We build and run our own assembly lines, and our own fitters repair them. We need a compact guided air cylinder, one whose rod can't turn, to push, clamp and eject small parts.

1. Volume is 4,000 a year. Aim for a cost of 30 euros each.
2. Stroke is 30 mm, at up to 500 mm/s.
3. At 5 bar the air must give at least 140 N outward and 115 N inward, before friction. Supply reaches 7 bar; proof pressure is 10.5 bar.
4. It works horizontally with a 0.45 kg tool centred at the rod end, and stops it from full speed at both ends without outside dampers.
5. The tool may turn by 1 degree each way at most, under 0.1 N m. The push may land 5 mm off the rod's axis.
6. Tools have an M6 x 1 tapped hole, 8 mm deep, and must be locked in place. Light flags use two M4 screws, diagonally about the rod, 21 mm apart across and 11 mm apart in height.
7. The body must fit 65 x 45 x 30 mm. Retracted length over everything is at most 100 mm, and mass at most 200 g.
8. Our brackets use two M5 cap screws 16 mm apart, centred on the stroke axis and 9 mm behind the body's front. They pass through either pair of sides; through the broad sides their heads must be sunk. Other stations use two M5 screws into the rear, 30 mm apart.
9. Both air fittings are M5 with 4 mm studs, on one narrow side.
10. This order has no position sensing. A later version will, so the body needs places for round 4 mm switches.
11. Ambient is -10 to 70 °C. Air is filtered but not oiled, and nobody will regrease the unit between seal changes.
12. Our fitters must be able to change the moving seals with hand tools.

# The design

**What the air has to give**

At 5 bar, 140 N needs 280 mm² of piston. A 16 mm bore has 201 mm² and gives 101 N, which is too little. A 25 mm bore with 3 mm walls is 31 mm high and breaks the 30 mm limit. A 20 mm bore has 314 mm², so it gives 157 N at 5 bar and 220 N at 7 bar. With an 8 mm rod, 264 mm² remain on the return side: 132 N and 185 N.

The tool brings 0.5 x 0.45 x 0.5² = 0.056 J to each end. Its weight is 4.4 N at the rod's tip, and this is worst with the rod fully out.

**Keeping the tool from turning**

A hexagonal rod would stop rotation, but a lip seal needs a round one. Two small cylinders side by side would also do it and would fit the width, but they double the pistons, rods and moving seals, which the 30 euro aim argues against. I choose one round rod with a thin guide rod 15 mm beside it and a plate that ties the two together. The guide rod runs outside the pressure, so it needs no seal.

The guide rod is 4.9 mm in a 5 mm sintered bush. That leaves 0.05 mm each way, and the position tolerances of its bush seat, its hole in the plate and its spigot use all of it: 0.025 + 0.015 + 0.01 mm. Tilt between the rods comes on top and must be worked out before release; if they bind, the bush needs more play. With 0.02 mm at the piston rod, the free play is 0.07/15 rad, or 0.27 degrees. A twist of 0.1 N m puts 0.1/0.015 = 6.7 N on the bush and bends the guide rod by under 0.03 mm, which adds about 0.1 degree.

**One block for barrel, head and bracket**

A tube with two heads and a bracket means more pieces and more joints. I make barrel, front head and mounting in one block of aluminium 6063-T6, 57.5 x 40 x 26 mm. It keeps about 35 cm³ of metal, which in steel would weigh about 275 g and break the mass limit.

The blank is a solid extrusion. A hollow one would leave the front open and need a separate head. Plain bar would save the die, but then four undercut switch grooves have to be milled in every body, or 16,000 a year. The price aim settles it for the extrusion. The grooves are 4.4 mm round behind a 3.6 mm mouth, so a 4 mm switch slides in from the end and can't fall out.

**A front wall crossed by four holes**

The M5 screws cross the front wall on all four sides of the rod, and their 5.5 mm holes come within 5.25 mm of its axis. A sintered bush of 12 mm outside diameter would cut into them. It could sit behind the counterbores, from 14 to 24 mm, but then the body grows to 66.5 mm, over the limit. A thin wrapped bush, 8 x 9 x 10, passes between the holes with 0.75 mm of wall. A 10 mm rod would need an 11 mm seat, which breaks through, so the rod stays at 8 mm.

The length then adds up: front wall 15, bumper gap 0.5, stroke 30, piston 5, bumper gap 0.5, and cover with rim 6.5, or 57.5 mm. At its stop each bumper lies half in a recess, and the piston's hub enters a dish in the cover.

**Carrying the tool on a short base**

The bush is one bearing. The other is the piston's rear land, 1.1 mm wide inside its chamfer, running greased in the honed, anodised barrel. Fully out, the base is 15.2 mm under 64.6 mm of overhang. The tool's weight puts 4.4 x 79.8/15.2 = 23 N on the bush and 19 N on the land. A 220 N push 5 mm off the axis adds 220 x 5/15.2 = 72 N to each. The land then carries about 91 N over 20 x 1.1 mm, or 4.1 MPa. If the tool's thread takes that push, the rod is stressed most in the 4.6 mm relief behind the thread: 220 x 5/9.6 mm³ + 220/16.6 mm² = 128 MPa. The tool's weight adds 7 MPa, and the notch effect of the relief's square corners is still to be calculated.

**Stopping, and starting again**

A urethane ring, 14 mm across and 1 mm thick, sits on each side of the piston and can give 0.5 mm before metal meets metal. I estimate that the tool squashes it by 0.2 to 0.3 mm, still to be tested. That leaves out the ram's own mass and the air's push: 220 N over 0.3 mm adds 0.066 J, more than the tool brings. The squash has to be recalculated with both, and the ring made thicker if 0.5 mm isn't enough. A flat ring would seal off its own middle when seated and leave only about 170 of the 314 mm² for the air to start on. Shallow notches across both faces let the air under it.

**Getting air to the ends**

A port straight above the rear end of the bore would meet the rear mounting thread. The ports sit 19 mm from the front and 12.5 mm from the rear, where straight drillings would open into the piston seal's travel. Slanted 1.5 mm drillings lead to the ends of the bore instead, so the seal crosses no opening during its stroke. At 500 mm/s the air in a drilling moves at 314 x 0.5/1.77 = 89 m/s.

The rear port is 4.5 mm off the middle, because on the middle it would run into the core hole of the rear mounting thread. The guide rod takes the side away from the ports, which would cut into its hole. The hoses end on the fixed body and don't flex. There are no cables.

**Materials and making**

- The piston rod is stainless steel 303, turned, ground and hard chromed. Its M6 end takes the tool and a lock nut, and 6 mm flats hold it while the tool is tightened.
- Piston and cover are turned from aluminium 6061-T6.
- The plate is milled from the same alloy, with both rod seats reamed in one set-up. A slit clamp grips the piston rod, so the plate's gap to the body can be set at assembly.
- The guide rod is turned and ground from 303.
- Only the bumper has a mould, and one shape serves both ends.
- Bushes, four nitrile seals, circlip, screws and nut are bought.

**Assembly and repair**

The bushes are pressed in and the rod seal is folded in from the front. Rod, bumpers, piston and seals form one unit that enters from the rear, followed by cover and circlip. Then the plate goes on with its guide rod, shimmed 1 mm off the retracted body, and the nut last.

For repair, the fitter takes off tool, nut and plate, removes the circlip and pushes the rod back, which drives the cover out. Rod seal, piston seal and cover gasket are then within reach. The piston stays locked to its rod.

**Check against the brief**

- Cost: not costed; it needs quotes at 4,000 a year. The extrusion, the single unsealed guide, the circlip and the standard seals serve it.
- Stroke: met, 30 mm. Speed of 500 mm/s: to be tested.
- Force: met, 157 N out and 132 N in at 5 bar, against 140 and 115 N.
- Proof pressure: to be tested. It puts 314 x 1.05 = 330 N on the cover, and the barrel's wall, 2.25 mm beside the guide hole, sees 1.05 x 20/(2 x 2.25) = 4.7 MPa.
- Stopping 0.45 kg: to be tested, once the sum includes the ram's mass and the air's push.
- Rotation: met, about 0.4 degrees each way under load, against 1.
- Push 5 mm off the axis: to be tested, for wear at 4.1 MPa on the land and for fatigue at 135 MPa in the rod's end.
- Tool thread, flag screws, brackets, rear screws and ports: met. The M6 end, 14.5 mm with its relief, takes the tool's 8 mm and the 5.2 mm nut. The M4 holes are 21 x 11 mm apart, the bracket holes 16 mm apart, 9 mm from the front and sunk 8 mm in the broad sides, the rear threads 30 mm apart, and both M5 ports on one narrow side.
- Size: met, body 57.5 x 40 x 26 mm (limit 65 x 45 x 30), and 87 mm over all when retracted (limit 100).
- Mass: about 175 g by estimate; to be weighed.
- Switches: met, with four grooves. Sunk screw heads block them near the front, so switches enter from the rear. The later version will also need a magnet on the piston, for which this piston has no room.
- Temperature, and life on the first grease: to be tested.
- Seal change with hand tools: to be tested, as the 12 mm rod seal has to be folded in through an 8.3 mm hole.

The short base is the main trade-off: larger side loads need an outside rail. The clamp holds an estimated 1,100 N, so the full tool belongs on the rod's thread and only light flags on the plate. The plate closes to 1 mm from the body with the full pull, so the station must guard that gap.

design.py (build123d, millimetres) builds the pieces and their assembly, and ends with product, the parts list, where each made piece names the folder of its shop programs. Its other words: bodies: what moves as one, the first standing still; joins: how the copies of a body hold; joints: a tree, each at 0 in the pose drawn; flexible: thin and springy; stops: copies that meet at the end of a range; order: each copy with the way it comes from, and how far; show: about six seconds of the product at work; stands: false if it is held, hung or bolted down; mounted: what a wall, door or bench holds; yearly: how many are made in a year; spec: the ratings, loads, sizes and flows of such a product; drives: what moves each axis; tools: tool points with their payload; tolerances: datums, sizes and fits that matter, by piece.

FILE: design.py
"""Double-acting free-mount air cylinder with a non-rotating rod, bore 20, stroke 30."""
import math

from build123d import *


# Rating
BORE = 20
STROKE = 30
STROKE_OUT = 20
WORKING_BAR, HIGHEST_BAR, PROOF_BAR = 5, 7, 10.5
PAYLOAD_KG = 0.45  # at full speed

# Threads and edges
PITCH = {3: 0.5, 4: 0.7, 5: 0.8, 6: 1.0}  # ISO metric coarse
THREAD_MOUTH = 0.2  # countersink beyond a tapped hole's major diameter, a side
TAP_LEAD = 1.5  # pitches that a bottoming tap goes past the full thread of a blind hole
TAP_ROOM = 1.5  # pitches of core hole under the tap's tip
DRILL_POINT = 140  # carbide
JIG_DRILL_POINT = 118  # HSS
FLAT_POINT = 180
EDGE = 0.2  # broken edges
LEAD = 0.3  # lead-in of seats and shaft ends
SEAL_LEAD_ANGLE = 30  # ramps that a seal passes

# Body: extruded section with four grooves for 4 mm round cylinder switches; they stay empty, as this type has no magnet
BODY_LENGTH = 57.5
BODY_WIDTH = 40
BODY_HEIGHT = 26
BODY_CORNER = 0.5
GROOVE_SPACING = 23.6
GROOVE_MOUTH = 3.6
GROOVE_D = 4.4
GROOVE_CENTRE = 2.7  # below the broad face
GROOVE_LIP = 0.4

# Body: mounting holes for M5 cap screws (ISO 4762)
MOUNT_X = 9
MOUNT_SPACING = 16
MOUNT_D = 5.5
MOUNT_CBORE_D = 9.3
MOUNT_CBORE_DEPTH = 8
END_THREAD = 5  # two in the rear face; the front face has none, as the plate closes on it
END_THREAD_DEPTH = 8  # full thread
END_OFFSET = 15  # of the end threads and the guide rod from the piston rod

# Body: M5 x 0.8 ports for gasket fittings (ISO 16030), and their drillings to the ends of the bore
PORT_THREAD = 5
PORT_THREAD_DEPTH = 5.5  # full thread, for studs of 4 mm
PORT_FROM_FRONT = 19
PORT_FROM_REAR = 12.5
PORT_STAGGER = 4.5
PASSAGE_D = 1.5
PASSAGE_SHIFT = 1.5  # off the port's centre at its mouth, so that the drill clears the thread
PASSAGE_FRONT_ANGLE = 25  # it opens ahead of the piston seal's travel
PASSAGE_REAR_ANGLE = 33  # it opens midway between the retracted piston's seal and the cover gasket
PASSAGE_REACH = 11.5  # below the port face

# Body: front wall. It is short, and the bumpers lie in recesses, so that the full stroke fits the body
FRONT_WALL = 15
ROD_HOLE_D = 8.3  # clears the rod when a side load tilts it
ROD_SEAL_X = 1.2
ROD_SEAL_D = 12
ROD_SEAL_WIDTH = 2.6
ROD_SEAL_GROOVE = 3
ROD_SEAL_HEEL = 1.3  # solid part behind the lips
ROD_SEAL_LIP = 0.5
ROD_SEAL_RELIEF = 0.1  # of the heel from rod and groove
ROD_BUSH_D = 9  # H7 seat of a thin wrapped bush, which passes between the four cross holes
ROD_BUSH_LENGTH = 10  # from the bore to just behind the rod seal
ROD_BUSH_LEAD_ANGLE = 20
ROD_BUSH_EDGE = 0.1
ROD_BUSH_JOINT = 0.1  # it lies to the side, out of the load
GUIDE_BUSH_D = 7  # H7 seat
GUIDE_BUSH_LENGTH = 8
BUSH_PRESS = 0.03  # by which a bush is larger than its seat; its bore is drawn as fitted
GUIDE_PREDRILL_D, GUIDE_PREDRILL_DEPTH = 6.8, 8.5  # room under the reamer
GUIDE_HOLE_D = 5.5
GUIDE_HOLE_DEPTH = 42
VENT_DEPTH = 16  # the rear thread's core hole runs on into the guide hole

# Body: rear mouth for a circlip DIN 472 22 x 1
MOUTH_D = 22
CIRCLIP_GROOVE_D = 23
CIRCLIP_GROOVE_WIDTH = 1.15  # 1.1 H13
CIRCLIP_RIM = 1.5
CIRCLIP_THICKNESS = 1
CIRCLIP_WIDTH = 2.5
CIRCLIP_LUG = 4.2
CIRCLIP_HOLE = 2
CIRCLIP_GAP = 5.1
BORE_LEAD = 0.7  # length of the ramp into the bore

# Piston rod
ROD_D = 8
ROD_PLAY = 0.04  # the chrome takes up 0.02 of it, which gives 8 f7
ROD_OUT = 29.5  # tip to body, retracted
ROD_THREAD = 6  # M6 x 1 tool end
ROD_END = 14.5
ROD_TIP_CHAMFER = 0.7
ROD_RELIEF_D = 4.6
RELIEF_WIDTH = 1.5
ROD_TAPER_D = 5.6  # small end of the ramp that opens the rod seal
FLATS_ACROSS = 6
FLATS_LENGTH = 4.3  # then they run out at the seals' lead angle
STUD_THREAD = 5
STUD_CHAMFER = 0.5
STUD_RELIEF_D = 4  # seat of the piston gasket
PILOT_D = 5.6
PILOT_PLAY = 0.01
PILOT_LENGTH = 2

# Piston and its seal. The greased rear land is the ram's second bearing, 15 mm behind the bush's front edge at full stroke
PISTON_PLAY = 0.05
PISTON_WIDTH = 5
PISTON_LENGTH = 10  # over the hub
PISTON_FRONT_LAND = 1.3  # its web behind the bumper's recess holds the seal; the rear land takes the rest of the width
HUB_D = 8
PISTON_GROOVE_D = 14
PISTON_GROOVE_WIDTH = 2.4
PISTON_SEAL_WIDTH = 2.2
PISTON_SEAL_WAIST = 1.4
SEAL_PRESS = 0.2  # by which each lip or bead of a moving seal is pressed back
CORD = 1  # of both O-rings

# Bumpers, 90 Shore A: each stops the payload from full speed before metal meets metal
BUMPER_D = 14
BUMPER_THICKNESS = 1
BUMPER_RECESS_D = 15  # in piston and cover, with room to bulge
BUMPER_PROUD = 0.5  # above the recess that it lies in
BUMPER_DRAFT = 5
NECK_D = 7.4  # of rod and hub, where a bumper sits
NECK_WIDTH = 1.1
NOTCH_WIDTH = 1.2  # lets air under a seated bumper
NOTCH_DEPTH = 0.3

# Rear cover
COVER_PLAY = 0.06
COVER_FLANGE = 0.8
COVER_FLANGE_D = 21.8
COVER_LAND = 0.8  # ahead of the gasket
COVER_GROOVE_D = 18.5
COVER_GROOVE_WIDTH = 1.4
COVER_GASKET_D = 18
COVER_DISH_D = 8.6  # room for the piston's hub
COVER_DISH_DEPTH = 5.1
COVER_BOSS_D = 12.5
COVER_BOSS_CHAMFER = 0.8
COVER_LENGTH = 6.3

# Guide rod
GUIDE_D = 5
GUIDE_PLAY = 0.1  # in its bush, where it takes up the spacing errors of plate and body
GUIDE_LENGTH = 50
GUIDE_CHAMFER = 0.5
GUIDE_SPIGOT_D = 4  # H7 seat in the plate, on whose rear face the rod's shoulder stops
GUIDE_SPIGOT_PLAY = 0.02  # the plate's nickel takes up half of it

# Plate
PLATE_THICKNESS = 8
PLATE_WIDTH = 20
PLATE_CLAMP_SIDE = 13.5
PLATE_GUIDE_SIDE = 19.5
PLATE_CORNER = 0.4
PLATE_GAP = 1  # to the body, retracted, set with a shim before clamping
SLIT = 1
SLIT_PAST = 8  # beyond the rod's axis, so that the jaws bend easily
CLAMP_OFFSET = 6
CLAMP_THREAD = 3
CLAMP_LENGTH = 16
CLAMP_HOLE_D = 3.2  # ISO 273 fine
CLAMP_CBORE_D = 6.5
CLAMP_CBORE_DEPTH = 3.5
CLAMP_HEAD_D, CLAMP_HEAD_HEIGHT, CLAMP_KEY = 5.5, 3, 2.5  # ISO 4762
SET_THREAD = 3
SET_LENGTH, SET_KEY, SET_POINT_D = 6, 1.5, 2.3  # ISO 4026
TOOLING_THREAD = 4
TOOLING_DEPTH = 5  # full thread
TOOLING_Y, TOOLING_Z = 10.5, 5.5  # two holes on a diagonal about the rod

# Rod nut, ISO 4032 M6: it is only run on, until it locks the user's tool
NUT_ACROSS = 10
NUT_HEIGHT = 5.2
NUT_CHAMFER, NUT_CHAMFER_ANGLE = 1, 30
NUT_FROM_TIP = 9.1
NUT_TURN = 13

# Sizes that follow; x runs rearward from the body's front face
AXIS_Z = BODY_HEIGHT / 2
SEAL_RAMP = math.tan(math.radians(SEAL_LEAD_ANGLE))
BUMPER_RECESS = BUMPER_THICKNESS - BUMPER_PROUD
CIRCLIP_X = BODY_LENGTH - CIRCLIP_RIM - CIRCLIP_GROOVE_WIDTH
SHOULDER_X = CIRCLIP_X - COVER_FLANGE
ROD_BUSH_X = FRONT_WALL - ROD_BUSH_LENGTH
PISTON_HOME_X = FRONT_WALL + BUMPER_PROUD + STROKE
COVER_X = PISTON_HOME_X + PISTON_WIDTH + BUMPER_PROUD
COVER_SPIGOT = SHOULDER_X - COVER_X
PISTON_SEAL_Z = PISTON_FRONT_LAND + PISTON_GROOVE_WIDTH / 2
PISTON_REAR_LAND = PISTON_WIDTH - PISTON_FRONT_LAND - PISTON_GROOVE_WIDTH
PILOT_DEPTH = PILOT_LENGTH + RELIEF_WIDTH
ROD_SEAT = ROD_OUT + PISTON_HOME_X + BUMPER_RECESS  # tip to the shoulder that the piston bears on
ROD_LENGTH = ROD_OUT + PISTON_HOME_X + PISTON_LENGTH
ROD_TAPER_END = ROD_END + (ROD_D - ROD_PLAY - ROD_TAPER_D) / 2 / SEAL_RAMP
FLATS_END = ROD_END + FLATS_LENGTH
PORTS = [(PORT_FROM_FRONT, -PORT_STAGGER, -PASSAGE_FRONT_ANGLE),  # x, z, and the rearward lean of the drilling
         (BODY_LENGTH - PORT_FROM_REAR, PORT_STAGGER, PASSAGE_REAR_ANGLE)]
TOOLING_HOLES = [(TOOLING_Y, -TOOLING_Z), (-TOOLING_Y, TOOLING_Z)]
ON_FLOOR = (Align.CENTER, Align.CENTER, Align.MIN)
HANGING = (Align.CENTER, Align.CENTER, Align.MAX)


def tap_drill(thread):
    return round(thread - PITCH[thread], 1)


def tap_depth(thread, depth):
    """Where the tap's tip stops, for full thread to that depth."""
    return depth + TAP_LEAD * PITCH[thread]


def core_depth(thread, depth):
    return tap_depth(thread, depth) + TAP_ROOM * PITCH[thread]


def passage(x, z, lean):
    """Start on the port face, direction and length of a port's drilling."""
    way = Vector(math.sin(math.radians(lean)), -math.cos(math.radians(lean)), 0)
    return Vector(x - math.copysign(PASSAGE_SHIFT, lean), BODY_WIDTH / 2, z), way, round(PASSAGE_REACH / -way.Y, 1)


def drilled_hole(d, depth, point=DRILL_POINT):
    """A blind hole with the drill's point, from z = 0 downward."""
    with BuildPart() as hole:
        with BuildSketch(Plane.XZ):
            Polygon((0, 0), (0, -depth - d / 2 / math.tan(math.radians(point / 2))), (d / 2, -depth), (d / 2, 0), align=None)
        revolve(axis=Axis.Z)
    return hole.part


def tapped_hole(thread, depth, point=DRILL_POINT):
    """A countersunk blind thread, full to that depth, with the tap's lead and its core hole, from z = 0 downward."""
    with BuildPart() as hole:
        add(drilled_hole(tap_drill(thread), core_depth(thread, depth), point))
        Cylinder(thread / 2, tap_depth(thread, depth), align=HANGING)
        Cone(thread / 2, thread / 2 + THREAD_MOUTH, THREAD_MOUTH, align=HANGING)
    return hole.part


def body_section():
    """The extrusion, its width along the sketch's x."""
    with BuildSketch() as section:
        RectangleRounded(BODY_WIDTH, BODY_HEIGHT, BODY_CORNER)
        with GridLocations(GROOVE_SPACING, BODY_HEIGHT - 2 * GROOVE_CENTRE, 2, 2):
            Circle(GROOVE_D / 2, mode=Mode.SUBTRACT)
        with GridLocations(GROOVE_SPACING, BODY_HEIGHT, 2, 2):
            Rectangle(GROOVE_MOUTH, 2 * GROOVE_CENTRE, mode=Mode.SUBTRACT)
        lips = section.vertices().filter_by(lambda v: math.isclose(abs(abs(v.X) - GROOVE_SPACING / 2), GROOVE_MOUTH / 2, abs_tol=0.01))
        fillet(lips, GROOVE_LIP)
    return section.sketch


def make_body():
    """Origin on the rod's axis in the front face; the ports look to +y."""
    front = Plane((0, 0, 0), x_dir=(0, 1, 0), z_dir=(-1, 0, 0))
    rear = Plane.YZ.offset(BODY_LENGTH)
    port_face = Plane((0, BODY_WIDTH / 2, 0), x_dir=(1, 0, 0), z_dir=(0, 1, 0))
    broad_faces = [Plane((MOUNT_X, 0, side * BODY_HEIGHT / 2), x_dir=(1, 0, 0), z_dir=(0, 0, side)) for side in (1, -1)]
    with BuildPart() as body:
        with BuildSketch(Plane.YZ):
            RectangleRounded(BODY_WIDTH, BODY_HEIGHT, BODY_CORNER)
        extrude(amount=BODY_LENGTH)
        chamfer(body.faces().filter_by(Axis.X).edges(), EDGE)
        extrude(Plane.YZ * body_section(), BODY_LENGTH, mode=Mode.INTERSECT)

        # Rod hole, bush seat, bore and mouth, with their lead-ins and two grooves
        with BuildSketch():
            Polygon((0, 0), (BODY_LENGTH, 0), (BODY_LENGTH, MOUTH_D / 2 + LEAD), (BODY_LENGTH - LEAD, MOUTH_D / 2),
                    (SHOULDER_X, MOUTH_D / 2), (SHOULDER_X, BORE / 2 + BORE_LEAD * SEAL_RAMP), (SHOULDER_X - BORE_LEAD, BORE / 2),
                    (FRONT_WALL, BORE / 2), (FRONT_WALL, ROD_BUSH_D / 2 + LEAD), (FRONT_WALL - LEAD, ROD_BUSH_D / 2),
                    (ROD_BUSH_X, ROD_BUSH_D / 2), (ROD_BUSH_X, ROD_HOLE_D / 2), (LEAD, ROD_HOLE_D / 2), (0, ROD_HOLE_D / 2 + LEAD), align=None)
            with Locations((ROD_SEAL_X, 0)):
                Rectangle(ROD_SEAL_GROOVE, ROD_SEAL_D / 2, align=Align.MIN)
            with Locations((CIRCLIP_X, 0)):
                Rectangle(CIRCLIP_GROOVE_WIDTH, CIRCLIP_GROOVE_D / 2, align=Align.MIN)
        revolve(axis=Axis.X, mode=Mode.SUBTRACT)

        # Guide hole, and the two rear threads, through one of which it breathes
        with Locations(front * Pos(-END_OFFSET, 0)):
            CounterSinkHole(GUIDE_BUSH_D / 2, GUIDE_BUSH_D / 2 + LEAD, GUIDE_BUSH_LENGTH, 90)
            Hole(GUIDE_PREDRILL_D / 2, GUIDE_PREDRILL_DEPTH)
            add(drilled_hole(GUIDE_HOLE_D, GUIDE_HOLE_DEPTH), mode=Mode.SUBTRACT)
        with Locations(rear), GridLocations(2 * END_OFFSET, 0, 2, 1):
            add(tapped_hole(END_THREAD, END_THREAD_DEPTH), mode=Mode.SUBTRACT)
        with Locations(rear * Pos(-END_OFFSET, 0)):
            add(drilled_hole(tap_drill(END_THREAD), VENT_DEPTH), mode=Mode.SUBTRACT)

        # Ports and their slanted drillings
        for x, z, lean in PORTS:
            with Locations(port_face * Pos(x, -z)):
                add(tapped_hole(PORT_THREAD, PORT_THREAD_DEPTH, JIG_DRILL_POINT), mode=Mode.SUBTRACT)
            start, way, length = passage(x, z, lean)
            with Locations(Plane(start, z_dir=-way)):
                add(drilled_hole(PASSAGE_D, length, JIG_DRILL_POINT), mode=Mode.SUBTRACT)

        # Mounting holes through the narrow faces
        with Locations(port_face * Pos(MOUNT_X, 0)), GridLocations(0, MOUNT_SPACING, 1, 2):
            Hole(MOUNT_D / 2, BODY_WIDTH)

        # Mounting holes through the broad faces, counterbored from both sides
        with Locations(*broad_faces), GridLocations(0, MOUNT_SPACING, 1, 2):
            CounterSinkHole(MOUNT_CBORE_D / 2, MOUNT_CBORE_D / 2 + EDGE, MOUNT_CBORE_DEPTH, 90)
            Hole(MOUNT_D / 2, BODY_HEIGHT)
    return body.part


def make_piston_rod():
    """Along z from the tool end."""
    r, pilot = (ROD_D - ROD_PLAY) / 2, (PILOT_D - PILOT_PLAY) / 2
    with BuildPart() as rod:
        with BuildSketch(Plane.XZ):
            Polygon((0, 0), (ROD_THREAD / 2 - ROD_TIP_CHAMFER, 0), (ROD_THREAD / 2, ROD_TIP_CHAMFER),
                    (ROD_THREAD / 2, ROD_END - RELIEF_WIDTH), (ROD_RELIEF_D / 2, ROD_END - RELIEF_WIDTH), (ROD_RELIEF_D / 2, ROD_END),
                    (ROD_TAPER_D / 2, ROD_END), (r, ROD_TAPER_END),
                    (r, ROD_SEAT - NECK_WIDTH), (NECK_D / 2, ROD_SEAT - NECK_WIDTH), (NECK_D / 2, ROD_SEAT),
                    (pilot, ROD_SEAT), (pilot, ROD_SEAT + PILOT_LENGTH),
                    (STUD_RELIEF_D / 2, ROD_SEAT + PILOT_LENGTH), (STUD_RELIEF_D / 2, ROD_SEAT + PILOT_DEPTH),
                    (STUD_THREAD / 2, ROD_SEAT + PILOT_DEPTH), (STUD_THREAD / 2, ROD_LENGTH - STUD_CHAMFER),
                    (STUD_THREAD / 2 - STUD_CHAMFER, ROD_LENGTH), (0, ROD_LENGTH), align=None)
        revolve(axis=Axis.Z)

        # Spanner flats, with ramps that lift the rod seal's lip back onto the round
        with BuildSketch(Plane.XZ):
            Polygon((FLATS_ACROSS / 2, ROD_END), (ROD_D, ROD_END), (ROD_D, FLATS_END + (ROD_D - FLATS_ACROSS / 2) / SEAL_RAMP),
                    (FLATS_ACROSS / 2, FLATS_END), align=None)
            mirror(about=Plane.YZ)
        extrude(amount=ROD_D, both=True, mode=Mode.SUBTRACT)
    return rod.part


def make_piston():
    """Along z from the front face"""
    r = (BORE - PISTON_PLAY) / 2
    with BuildPart() as piston:
        Cylinder(r, PISTON_WIDTH, align=ON_FLOOR)
        chamfer(piston.edges().sort_by(Axis.Z)[0], LEAD)
        chamfer(piston.edges().sort_by(Axis.Z)[-1], EDGE)
        Cylinder(HUB_D / 2, PISTON_LENGTH, align=ON_FLOOR)
        chamfer(piston.edges().sort_by(Axis.Z)[-1], LEAD)

        # Seal groove and the rear bumper's neck
        with BuildSketch(Plane.XZ):
            with Locations((PISTON_GROOVE_D / 2, PISTON_FRONT_LAND)):
                Rectangle(r, PISTON_GROOVE_WIDTH, align=Align.MIN)
            with Locations((NECK_D / 2, PISTON_WIDTH)):
                Rectangle(r, NECK_WIDTH, align=Align.MIN)
        revolve(axis=Axis.Z, mode=Mode.SUBTRACT)

        # Front bumper's recess, the rod's pilot bore and its thread
        Cylinder(BUMPER_RECESS_D / 2, BUMPER_RECESS, align=ON_FLOOR, mode=Mode.SUBTRACT)
        with Locations(Plane((0, 0, BUMPER_RECESS), z_dir=(0, 0, -1))):
            CounterSinkHole(PILOT_D / 2, PILOT_D / 2 + LEAD * SEAL_RAMP, PILOT_DEPTH, 2 * SEAL_LEAD_ANGLE)
            Hole(STUD_THREAD / 2, PISTON_LENGTH)
    return piston.part


def make_rear_cover():
    """Along z from the inner face"""
    r = (BORE - COVER_PLAY) / 2
    with BuildPart() as cover:
        Cylinder(r, COVER_SPIGOT, align=ON_FLOOR)
        chamfer(cover.edges().sort_by(Axis.Z)[0], LEAD)
        with Locations((0, 0, COVER_SPIGOT)):
            Cylinder(COVER_FLANGE_D / 2, COVER_FLANGE, align=ON_FLOOR)
        Cylinder(COVER_BOSS_D / 2, COVER_LENGTH, align=ON_FLOOR)
        chamfer(cover.edges().sort_by(Axis.Z)[-1], COVER_BOSS_CHAMFER)

        # Gasket groove
        with BuildSketch(Plane.XZ):
            with Locations((COVER_GROOVE_D / 2, COVER_LAND)):
                Rectangle(r, COVER_GROOVE_WIDTH, align=Align.MIN)
        revolve(axis=Axis.Z, mode=Mode.SUBTRACT)

        # Rear bumper's recess, and the dish for the piston's hub
        Cylinder(BUMPER_RECESS_D / 2, BUMPER_RECESS, align=ON_FLOOR, mode=Mode.SUBTRACT)
        Cylinder(COVER_DISH_D / 2, COVER_DISH_DEPTH, align=ON_FLOOR, mode=Mode.SUBTRACT)
        chamfer(cover.edges(Select.LAST).filter_by(GeomType.CIRCLE).sort_by(Axis.Z)[0], EDGE)
    return cover.part


def make_plate():
    """Origin on the piston rod's axis in the front face; the clamp screw goes in from +z."""
    middle = PLATE_THICKNESS / 2
    faces = [Plane((x, 0, 0), x_dir=(0, 1, 0), z_dir=(way, 0, 0)) for x, way in ((0, -1), (PLATE_THICKNESS, 1))]
    with BuildPart() as plate:
        with BuildSketch(Plane.YZ):
            with Locations(((PLATE_CLAMP_SIDE - PLATE_GUIDE_SIDE) / 2, 0)):
                RectangleRounded(PLATE_CLAMP_SIDE + PLATE_GUIDE_SIDE, PLATE_WIDTH, PLATE_CORNER)
        extrude(amount=PLATE_THICKNESS)
        chamfer(plate.faces().filter_by(Axis.X).edges(), EDGE)

        # Reamed seats of both rods
        for face in faces:
            with Locations(face):
                CounterSinkHole(ROD_D / 2, ROD_D / 2 + LEAD, middle, 90)
            with Locations(face * Pos(-END_OFFSET, 0)):
                CounterSinkHole(GUIDE_SPIGOT_D / 2, GUIDE_SPIGOT_D / 2 + EDGE, middle, 90)

        # Two tooling threads in the front face
        with Locations(*[faces[0] * Pos(y, -z) for y, z in TOOLING_HOLES]):
            add(tapped_hole(TOOLING_THREAD, TOOLING_DEPTH, FLAT_POINT), mode=Mode.SUBTRACT)

        # Clamp screw: counterbore and clearance above the slit, thread below it
        with Locations((middle, CLAMP_OFFSET, PLATE_WIDTH / 2)):
            CounterBoreHole(CLAMP_HOLE_D / 2, CLAMP_CBORE_D / 2, CLAMP_CBORE_DEPTH, PLATE_WIDTH / 2)
        with Locations(Plane((middle, CLAMP_OFFSET, -PLATE_WIDTH / 2), z_dir=(0, 0, -1))):
            CounterSinkHole(CLAMP_THREAD / 2, CLAMP_THREAD / 2 + THREAD_MOUTH, PLATE_WIDTH / 2, 90)

        # Set screw's thread and the clamp's slit
        with Locations(Plane((middle, -END_OFFSET, -PLATE_WIDTH / 2), z_dir=(0, 0, -1))):
            CounterSinkHole(SET_THREAD / 2, SET_THREAD / 2 + THREAD_MOUTH, PLATE_WIDTH / 2, 90)
        with Locations((0, -SLIT_PAST, 0)):
            Box(PLATE_THICKNESS, SLIT_PAST + PLATE_CLAMP_SIDE, SLIT, align=(Align.MIN, Align.MIN, Align.CENTER), mode=Mode.SUBTRACT)
    return plate.part


def make_guide_rod():
    """Along z from the plate's front face."""
    with BuildPart() as rod:
        Cylinder((GUIDE_SPIGOT_D - GUIDE_SPIGOT_PLAY) / 2, PLATE_THICKNESS, align=ON_FLOOR)
        with Locations((0, 0, PLATE_THICKNESS)):
            Cylinder((GUIDE_D - GUIDE_PLAY) / 2, GUIDE_LENGTH - PLATE_THICKNESS, align=ON_FLOOR)
        ends = rod.edges().filter_by(GeomType.CIRCLE).sort_by(Axis.Z)
        chamfer([ends[0], ends[-1]], GUIDE_CHAMFER)
    return rod.part


def make_bumper():
    """Alike on both faces, parted at z = 0"""
    half = BUMPER_THICKNESS / 2
    lean = half * math.tan(math.radians(BUMPER_DRAFT))
    with BuildPart() as bumper:
        with BuildSketch(Plane.XZ) as section:
            Polygon((NECK_D / 2, 0), (NECK_D / 2 + lean, -half), (BUMPER_D / 2 - lean, -half),
                    (BUMPER_D / 2, 0), (BUMPER_D / 2 - lean, half), (NECK_D / 2 + lean, half), align=None)
            fillet(section.vertices().filter_by(lambda v: abs(v.Y) > half / 2), EDGE)
        revolve(axis=Axis.Z)

        # Air notches, crossed on the two faces
        for side in (1, -1):
            with BuildSketch(Plane((0, 0, 0), x_dir=(1, side, 0), z_dir=(side, -1, 0))):
                with Locations((0, side * (half - NOTCH_DEPTH + NOTCH_WIDTH / 2))):
                    Circle(NOTCH_WIDTH / 2)
            extrude(amount=BUMPER_D, both=True, mode=Mode.SUBTRACT)
    return bumper.part


def make_rod_bush():
    """Wrapped steel strip, lined with sintered bronze and PTFE, its joint toward -y"""
    with BuildPart() as bush:
        Cylinder((ROD_BUSH_D + BUSH_PRESS) / 2, ROD_BUSH_LENGTH, align=ON_FLOOR)
        chamfer(bush.edges().filter_by(GeomType.CIRCLE), LEAD, LEAD * math.tan(math.radians(ROD_BUSH_LEAD_ANGLE)),
                reference=bush.faces().filter_by(GeomType.CYLINDER)[0])
        Hole(ROD_D / 2)
        chamfer(bush.edges(Select.LAST).filter_by(GeomType.CIRCLE), ROD_BUSH_EDGE)
        Box(ROD_BUSH_JOINT, ROD_BUSH_D, ROD_BUSH_LENGTH, align=(Align.CENTER, Align.MAX, Align.MIN), mode=Mode.SUBTRACT)
    return bush.part


def make_guide_bush():
    """Sintered and oil-soaked"""
    with BuildPart() as bush:
        Cylinder((GUIDE_BUSH_D + BUSH_PRESS) / 2, GUIDE_BUSH_LENGTH, align=ON_FLOOR)
        Hole(GUIDE_D / 2)
        chamfer(bush.edges().filter_by(GeomType.CIRCLE), EDGE)
    return bush.part


def make_rod_seal():
    """U-cup with its heel on z = 0 and its lips, drawn free, toward the pressure"""
    middle, half = (ROD_SEAL_D + ROD_D) / 4, (ROD_SEAL_D - ROD_D) / 4
    flank = [(half - ROD_SEAL_RELIEF, 0), (half - ROD_SEAL_RELIEF, ROD_SEAL_HEEL), (half + SEAL_PRESS, ROD_SEAL_WIDTH - LEAD),
             (half + SEAL_PRESS - ROD_SEAL_LIP, ROD_SEAL_WIDTH), (ROD_SEAL_LIP / 2, ROD_SEAL_HEEL)]
    with BuildPart() as seal:
        with BuildSketch(Plane.XZ):
            Polygon(*[(middle + r, z) for r, z in flank], *[(middle - r, z) for r, z in reversed(flank)], align=None)
        revolve(axis=Axis.Z)
    return seal.part


def make_piston_seal():
    """Waisted ring that seals both ways, about z = 0, drawn before it is squeezed"""
    height = (BORE - PISTON_GROOVE_D) / 2 + 2 * SEAL_PRESS
    with BuildPart() as seal:
        with BuildSketch(Plane.XZ):
            with Locations(((BORE + PISTON_GROOVE_D) / 4, 0)):
                SlotOverall(height, PISTON_SEAL_WIDTH)
                with GridLocations(0, PISTON_SEAL_WIDTH, 1, 2):
                    Circle((PISTON_SEAL_WIDTH - PISTON_SEAL_WAIST) / 2, mode=Mode.SUBTRACT)
        revolve(axis=Axis.Z)
    return seal.part


def o_ring(bore):
    with BuildPart() as ring:
        Torus((bore + CORD) / 2, CORD / 2)
    return ring.part


def make_piston_gasket():
    return o_ring(STUD_RELIEF_D)


def make_cover_gasket():
    return o_ring(COVER_GROOVE_D)  # stretched onto its groove's floor


def make_circlip():
    """DIN 472, sprung into its groove"""
    outer = CIRCLIP_GROOVE_D / 2
    reach, across = outer - CIRCLIP_LUG + CIRCLIP_HOLE, CIRCLIP_GAP / 2 + CIRCLIP_HOLE
    turn = math.asin(across / reach)
    with BuildPart() as ring:
        with BuildSketch() as flat:
            Circle(outer + CIRCLIP_WIDTH)
            with Locations((0, -0.2 * CIRCLIP_WIDTH)):
                Circle(outer - 0.8 * CIRCLIP_WIDTH, mode=Mode.SUBTRACT)  # the ring thins toward its lugs
            with Locations(Rot(0, 0, math.degrees(turn)) * Pos(-CIRCLIP_GAP / 4, -outer)):
                Rectangle(2 * CIRCLIP_HOLE + CIRCLIP_GAP / 2, 2 * CIRCLIP_LUG)
            mirror(about=Plane.YZ)
            Circle(outer, mode=Mode.INTERSECT)
            Rectangle(CIRCLIP_GAP, 2 * outer, align=(Align.CENTER, Align.MAX), mode=Mode.SUBTRACT)
            fillet(flat.vertices(), 0.2 * CIRCLIP_WIDTH)
            with Locations(*[(side * across, -reach * math.cos(turn)) for side in (-1, 1)]):
                Circle(CIRCLIP_HOLE / 2, mode=Mode.SUBTRACT)
        extrude(amount=CIRCLIP_THICKNESS)
    return ring.part


def make_clamp_screw():
    with BuildPart() as screw:
        Cylinder(CLAMP_HEAD_D / 2, CLAMP_HEAD_HEIGHT, align=ON_FLOOR)
        Cylinder(CLAMP_THREAD / 2, CLAMP_LENGTH, align=HANGING)
        ends = screw.edges().filter_by(GeomType.CIRCLE).sort_by(Axis.Z)
        chamfer([ends[0], ends[-1]], LEAD)
        with BuildSketch(Plane.XY.offset(CLAMP_HEAD_HEIGHT)):
            RegularPolygon(CLAMP_KEY / 2, 6, major_radius=False)
        extrude(amount=-0.55 * CLAMP_HEAD_HEIGHT, mode=Mode.SUBTRACT)
    return screw.part


def make_set_screw():
    with BuildPart() as screw:
        Cylinder(SET_THREAD / 2, SET_LENGTH, align=HANGING)
        chamfer(screw.edges().sort_by(Axis.Z)[0], (SET_THREAD - SET_POINT_D) / 2)
        with BuildSketch():
            RegularPolygon(SET_KEY / 2, 6, major_radius=False)
        extrude(amount=-0.4 * SET_LENGTH, mode=Mode.SUBTRACT)
    return screw.part


def make_rod_nut():
    with BuildPart() as nut:
        Cylinder(NUT_ACROSS / 2 + NUT_CHAMFER, NUT_HEIGHT, align=ON_FLOOR)
        chamfer(nut.edges().filter_by(GeomType.CIRCLE), NUT_CHAMFER * math.tan(math.radians(NUT_CHAMFER_ANGLE)), NUT_CHAMFER,
                reference=nut.faces().filter_by(GeomType.CYLINDER)[0])
        with BuildSketch():
            RegularPolygon(NUT_ACROSS / 2, 6, major_radius=False)
        extrude(amount=NUT_HEIGHT, mode=Mode.INTERSECT)
        Hole(ROD_THREAD / 2)
    return nut.part


TIP_X = -ROD_OUT - STROKE_OUT
PISTON_X = PISTON_HOME_X - STROKE_OUT
SEAT_X = PISTON_X + BUMPER_RECESS
PLATE_X = -STROKE_OUT - PLATE_GAP - PLATE_THICKNESS
SCREWS_X = PLATE_X + PLATE_THICKNESS / 2


def on_axis(x, y=0, turn=0):
    """A round piece with its z pointing rearward."""
    return Location((x, y, AXIS_Z), (0, 90, turn))


if __name__ == "__main__":
    bumper = make_bumper()
    assembly = Compound(children=[
        Location((0, 0, AXIS_Z)) * make_body(),  # Body-1
        on_axis(ROD_BUSH_X) * make_rod_bush(),  # Rod bush-1
        on_axis(0, -END_OFFSET) * make_guide_bush(),  # Guide bush-1
        on_axis(ROD_SEAL_X) * make_rod_seal(),  # Rod seal-1
        on_axis(COVER_X) * make_rear_cover(),  # Rear cover-1
        on_axis(COVER_X + COVER_LAND + COVER_GROOVE_WIDTH / 2) * make_cover_gasket(),  # Cover gasket-1
        on_axis(CIRCLIP_X) * make_circlip(),  # Circlip-1
        on_axis(TIP_X) * make_piston_rod(),  # Piston rod-1
        on_axis(PISTON_X) * make_piston(),  # Piston-1
        on_axis(PISTON_X + PISTON_SEAL_Z) * make_piston_seal(),  # Piston seal-1
        on_axis(SEAT_X + PILOT_LENGTH + RELIEF_WIDTH / 2) * make_piston_gasket(),  # Piston gasket-1
        on_axis(SEAT_X - BUMPER_THICKNESS / 2) * bumper,  # Bumper-1
        on_axis(PISTON_X + PISTON_WIDTH + BUMPER_THICKNESS / 2) * bumper,  # Bumper-2
        Location((PLATE_X, 0, AXIS_Z)) * make_plate(),  # Plate-1
        on_axis(PLATE_X, -END_OFFSET) * make_guide_rod(),  # Guide rod-1
        Location((SCREWS_X, CLAMP_OFFSET, AXIS_Z + PLATE_WIDTH / 2 - CLAMP_CBORE_DEPTH)) * make_clamp_screw(),  # Clamp screw-1
        Location((SCREWS_X, -END_OFFSET, AXIS_Z - (GUIDE_SPIGOT_D - GUIDE_SPIGOT_PLAY) / 2 - SET_LENGTH), (180, 0, 0)) * make_set_screw(),  # Set screw-1
        on_axis(TIP_X + NUT_FROM_TIP, turn=-NUT_TURN) * make_rod_nut(),  # Rod nut-1
    ])

NEWTONS_A_BAR = math.pi * BORE ** 2 / 40
PEAK_PUSH = round(HIGHEST_BAR * NEWTONS_A_BAR)
FRONT, REAR, UP, DOWN = [-1, 0, 0], [1, 0, 0], [0, 0, 1], [0, 0, -1]
FRONT_CHAMBER = [(FRONT_WALL + PISTON_X) / 2, (BORE + ROD_D) / 4, AXIS_Z]
REAR_CHAMBER = [(PISTON_X + PISTON_LENGTH + COVER_X) / 2, 0, AXIS_Z]

# Supply: filtered air, 0.5 to 7 bar, from an outside 5/2 valve. The rear port drives the rod out, the front port draws it in.
# The air needs no oil: barrel, rod, bush and all four seals get 0.7 g of lithium-soap grease (NLGI 2) at assembly, for life.
# The unit has no electrics; an emergency stop dumps the air ahead of the valve, and the rod is then free.
# The plate closes on the body with the full pull, so the machine that the unit is built into must guard that gap.
product = {
    "name": "Compact guided pneumatic cylinder",
    "yearly": 4000,
    "pieces": {
        "Body": {"folder": "body", "material": "aluminium 6063-T6", "finish": "satin silver anodised aluminium"},
        "Piston rod": {"folder": "piston_rod", "material": "stainless steel 303", "finish": "chrome", "threads": [
            {"male": True, "d": ROD_THREAD, "pitch": PITCH[ROD_THREAD], "from": [0, 0, 0], "to": [0, 0, ROD_END - RELIEF_WIDTH]},
            {"male": True, "d": STUD_THREAD, "pitch": PITCH[STUD_THREAD], "from": [0, 0, ROD_LENGTH], "to": [0, 0, ROD_SEAT + PILOT_DEPTH]}]},
        "Piston": {"folder": "piston", "material": "aluminium 6061-T6", "finish": "aluminium", "threads": [
            {"male": False, "d": STUD_THREAD, "pitch": PITCH[STUD_THREAD], "from": [0, 0, BUMPER_RECESS + PILOT_DEPTH], "to": [0, 0, PISTON_LENGTH]}]},
        "Rear cover": {"folder": "rear_cover", "material": "aluminium 6061-T6", "finish": "satin silver anodised aluminium"},
        "Plate": {"folder": "plate", "material": "aluminium 6061-T6", "finish": "satin nickel"},
        "Guide rod": {"folder": "guide_rod", "material": "stainless steel 303", "finish": "polished stainless steel"},
        "Bumper": {"folder": "bumper", "material": "TPU", "finish": "#d9b24a plastic"},
        "Rod bush": {"bought": f"wrapped composite bush {ROD_D} x {ROD_BUSH_D} x {ROD_BUSH_LENGTH}, ISO 3547, 0.5 wall",
                     "material": "mild steel strip with sintered bronze and PTFE lining", "finish": "tin-plated steel", "grams": 1.0},
        "Guide bush": {"bought": f"sintered bronze bush {GUIDE_D} x {GUIDE_BUSH_D} x {GUIDE_BUSH_LENGTH}",
                       "material": "sintered bronze SINT-A50, oil-soaked", "finish": "bronze", "grams": 1.0},
        "Rod seal": {"bought": f"pneumatic rod seal {ROD_D} x {ROD_SEAL_D} x {ROD_SEAL_WIDTH}, NBR 70 U-cup, 16 bar",
                     "material": "rubber NBR", "finish": "black rubber", "grams": 0.2},
        "Piston seal": {"bought": f"pneumatic piston seal {BORE} x {PISTON_GROOVE_D} x {PISTON_SEAL_WIDTH}, NBR 70, double acting, 12 bar",
                        "material": "rubber NBR", "finish": "black rubber", "grams": 0.4},
        "Piston gasket": {"bought": f"ORING {STUD_RELIEF_D}x{CORD}", "material": "rubber NBR", "finish": "black rubber"},
        "Cover gasket": {"bought": f"ORING {COVER_GASKET_D}x{CORD}", "material": "rubber NBR", "finish": "black rubber"},
        "Circlip": {"bought": "bore circlip DIN 472 22 x 1, groove 23 x 1.1", "material": "spring steel", "finish": "blackened spring steel",
                    "grams": 1.0, "flexible": True},  # phosphated
        "Clamp screw": {"bought": f"ISO4762 M{CLAMP_THREAD}x{CLAMP_LENGTH}", "finish": "nickel"},  # class 10.9, 1.4 N m, with thread locker
        "Set screw": {"bought": f"ISO4026 M{SET_THREAD}x{SET_LENGTH}", "finish": "blackened steel"},  # 0.5 N m, with thread locker
        "Rod nut": {"bought": f"ISO4032 M{ROD_THREAD}", "finish": "nickel"},
    },
    "bodies": {
        "barrel": ["Body-1", "Rod bush-1", "Guide bush-1", "Rod seal-1", "Rear cover-1", "Cover gasket-1", "Circlip-1"],
        "ram": ["Piston rod-1", "Piston-1", "Piston seal-1", "Piston gasket-1", "Bumper-1", "Bumper-2",
                "Plate-1", "Guide rod-1", "Clamp screw-1", "Set screw-1", "Rod nut-1"],
    },
    "joins": [
        ["Rod bush-1", "Body-1", "press"],
        ["Guide bush-1", "Body-1", "press"],
        ["Piston-1", "Piston rod-1", "glue"],  # screwed home at 1 N m, with thread locker
        ["Bumper-2", "Piston-1", "snap"],
        ["Plate-1", "Piston rod-1", "clamp"],  # it holds about 1100 N along the rod; the full payload belongs on the rod's thread
    ],
    "joints": [{"name": "stroke", "type": "slide", "on": "barrel", "moves": "ram", "at": [0, 0, AXIS_Z], "axis": FRONT,
                "range": [-STROKE_OUT, STROKE - STROKE_OUT]}],
    "stops": [{"joint": "stroke", "at": -STROKE_OUT, "between": ["Bumper-2", "Rear cover-1"]},
              {"joint": "stroke", "at": STROKE - STROKE_OUT, "between": ["Bumper-1", "Body-1"]}],
    # Rated and peak force are those going out; coming in, the rod's area leaves 132 and 185 N
    "drives": [{"joint": "stroke", "by": ["Body-1", "Piston-1"], "rated": round(WORKING_BAR * NEWTONS_A_BAR),
                "peak": PEAK_PUSH, "speed": 500, "brake": False}],
    "tools": [{"on": "Piston rod-1", "at": [TIP_X, 0, AXIS_Z], "payload_kg": PAYLOAD_KG}],
    "order": [
        {"put": ["Body-1"]},
        {"put": ["Rod bush-1"], "from": REAR, "travel": BODY_LENGTH},  # on a stepped mandrel, down to its shoulder
        {"put": ["Guide bush-1"], "from": FRONT, "travel": 15},
        {"put": ["Rod seal-1"], "from": FRONT, "travel": 10},  # greased, and folded in through the rod hole
        {"group": "piston unit", "steps": [
            {"put": ["Piston rod-1"]},
            {"put": ["Bumper-1"], "from": REAR, "travel": 15},
            {"put": ["Piston gasket-1"], "from": REAR, "travel": 15},
            {"put": ["Piston-1"], "from": REAR, "travel": 15},  # screwed on, the rod held by its flats
            {"put": ["Piston seal-1"], "from": REAR, "travel": 15},  # its groove and waist filled with grease
            {"put": ["Bumper-2"], "from": REAR, "travel": 10}]},
        {"put": ["@piston unit"], "from": REAR, "travel": BODY_LENGTH - TIP_X + 5},  # barrel, bush and rod greased first
        {"group": "cover unit", "steps": [
            {"put": ["Rear cover-1"]},
            {"put": ["Cover gasket-1"], "from": FRONT, "travel": 5}]},
        {"put": ["@cover unit"], "from": REAR, "travel": 15},
        {"put": ["Circlip-1"], "from": REAR, "travel": 10},
        {"group": "guide unit", "steps": [
            {"put": ["Plate-1"]},
            {"put": ["Guide rod-1"], "from": REAR, "travel": 15},  # up to its shoulder
            {"put": ["Set screw-1"], "from": DOWN, "travel": 12}]},
        {"put": ["@guide unit"], "from": FRONT, "travel": 35},
        {"put": ["Clamp screw-1"], "from": UP, "travel": 25},
        {"put": ["Rod nut-1"], "from": FRONT, "travel": 20},
    ],
    "show": [
        {"move": {"stroke": -STROKE_OUT}, "seconds": 1},
        {"move": {"stroke": STROKE - STROKE_OUT}, "seconds": 1.4},
        {"move": {"stroke": -STROKE_OUT}, "seconds": 1.2},
        {"move": {"stroke": STROKE - STROKE_OUT}, "seconds": 0.7},
        {"move": {"stroke": -STROKE_OUT}, "seconds": 0.7},
        {"move": {"stroke": 0}, "seconds": 1},
    ],
    "tolerances": {
        "Body": {"general": "ISO 2768-mK",
                 "datums": [[BODY_LENGTH / 2, 0, BORE / 2], [SHOULDER_X, 0, MOUTH_D / 2 - LEAD], [GUIDE_BUSH_LENGTH / 2, -END_OFFSET, GUIDE_BUSH_D / 2]],
                 "features": [{"at": [BODY_LENGTH / 2, 0, BORE / 2], "size": "H8", "ra": 0.4},
                              {"at": [ROD_BUSH_X + ROD_BUSH_LENGTH / 2, 0, ROD_BUSH_D / 2], "size": "H7", "position": 0.02},
                              {"at": [GUIDE_BUSH_LENGTH / 2, -END_OFFSET, GUIDE_BUSH_D / 2], "size": "H7", "position": 0.05},
                              {"at": [ROD_SEAL_X + ROD_SEAL_GROOVE / 2, 0, ROD_SEAL_D / 2], "size": "H10", "ra": 1.6},
                              {"at": [BODY_LENGTH - CIRCLIP_RIM / 2, 0, MOUTH_D / 2], "size": "H11"},
                              {"at": [CIRCLIP_X + CIRCLIP_GROOVE_WIDTH / 2, 0, CIRCLIP_GROOVE_D / 2], "size": "H12"},
                              {"at": [FRONT_WALL, 0, BUMPER_D / 2], "place": 0.1},
                              {"at": [SHOULDER_X, 0, MOUTH_D / 2 - LEAD], "place": 0.03},
                              {"at": [CIRCLIP_X + CIRCLIP_GROOVE_WIDTH, 0, (MOUTH_D + CIRCLIP_GROOVE_D) / 4], "place": 0.03}]},
        "Plate": {"general": "ISO 2768-mK", "datums": [[0, -END_OFFSET / 2, 0], [PLATE_THICKNESS / 2, 0, ROD_D / 2]],
                  "features": [{"at": [PLATE_THICKNESS / 2, 0, ROD_D / 2], "size": "H7"},
                               {"at": [PLATE_THICKNESS / 2, -END_OFFSET, GUIDE_SPIGOT_D / 2], "size": "H7", "position": 0.03}]},
        "Piston rod": {"general": "ISO 2768-mK", "datums": [[0, (ROD_D - ROD_PLAY) / 2, ROD_LENGTH / 2]],
                       "features": [{"at": [0, (ROD_D - ROD_PLAY) / 2, ROD_LENGTH / 2], "size": "h6", "ra": 0.2},
                                    {"at": [0, (PILOT_D - PILOT_PLAY) / 2, ROD_SEAT + PILOT_LENGTH / 2], "size": "h6", "position": 0.02},
                                    {"at": [0, STUD_RELIEF_D / 2, ROD_SEAT + PILOT_DEPTH - RELIEF_WIDTH / 2], "size": "h9", "ra": 1.6}]},
        "Piston": {"general": "ISO 2768-fH",
                   "features": [{"at": [0, (BORE - PISTON_PLAY) / 2, PISTON_FRONT_LAND - LEAD], "size": "h7"},
                                {"at": [0, (BORE - PISTON_PLAY) / 2, PISTON_WIDTH - PISTON_REAR_LAND / 2], "size": "h7", "ra": 0.8},
                                {"at": [0, PISTON_GROOVE_D / 2, PISTON_SEAL_Z], "size": "h9", "ra": 1.6},
                                {"at": [0, PILOT_D / 2, BUMPER_RECESS + PILOT_DEPTH / 2], "size": "H7", "ra": 1.6}]},
        "Rear cover": {"general": "ISO 2768-fH",
                       "features": [{"at": [0, (BORE - COVER_PLAY) / 2, (LEAD + COVER_LAND) / 2], "size": "h8"},
                                    {"at": [0, (BORE - COVER_PLAY) / 2, COVER_SPIGOT - LEAD], "size": "h8"},
                                    {"at": [0, COVER_FLANGE_D / 2, COVER_SPIGOT + COVER_FLANGE / 2], "size": "h10"},
                                    {"at": [0, COVER_GROOVE_D / 2, COVER_LAND + COVER_GROOVE_WIDTH / 2], "size": "h8", "ra": 1.6}]},
        "Guide rod": {"general": "ISO 2768-mK", "datums": [[0, (GUIDE_D - GUIDE_PLAY) / 2, GUIDE_LENGTH / 2]],
                      "features": [{"at": [0, (GUIDE_D - GUIDE_PLAY) / 2, GUIDE_LENGTH / 2], "size": "h7", "ra": 0.2},
                                   {"at": [0, (GUIDE_SPIGOT_D - GUIDE_SPIGOT_PLAY) / 2, PLATE_THICKNESS / 2], "size": "h7", "position": 0.02}]},
    },
    "stands": False,
    "mounted": ["Body-1"],
    "spec": {
        "size": [BODY_LENGTH - TIP_X, BODY_WIDTH, BODY_HEIGHT],
        "grams": 175,
        "celsius": [-10, 70],
        "mates": [["Body-1", f"M{PORT_THREAD}"], ["Piston rod-1", f"M{ROD_THREAD}"], ["Plate-1", f"M{TOOLING_THREAD}"]],
        "loads": [{"in": "Body-1", "bar": PROOF_BAR},
                  {"joint": "stroke", "newtons": PEAK_PUSH},
                  {"on": "Plate-1", "newtons": PEAK_PUSH, "way": REAR, "at": [PLATE_X, 0, AXIS_Z + TOOLING_Z]},
                  {"on": "Piston rod-1", "newtons": round(9.81 * PAYLOAD_KG, 1), "way": DOWN, "at": [TIP_X, 0, AXIS_Z]}],
        "flows": [{"of": "air", "bar": HIGHEST_BAR, "in": [x, BODY_WIDTH / 2 - 1, AXIS_Z + z], "out": chamber, "bore": 1.2}
                  for (x, z, lean), chamber in zip(PORTS, (FRONT_CHAMBER, REAR_CHAMBER))],
    },
}
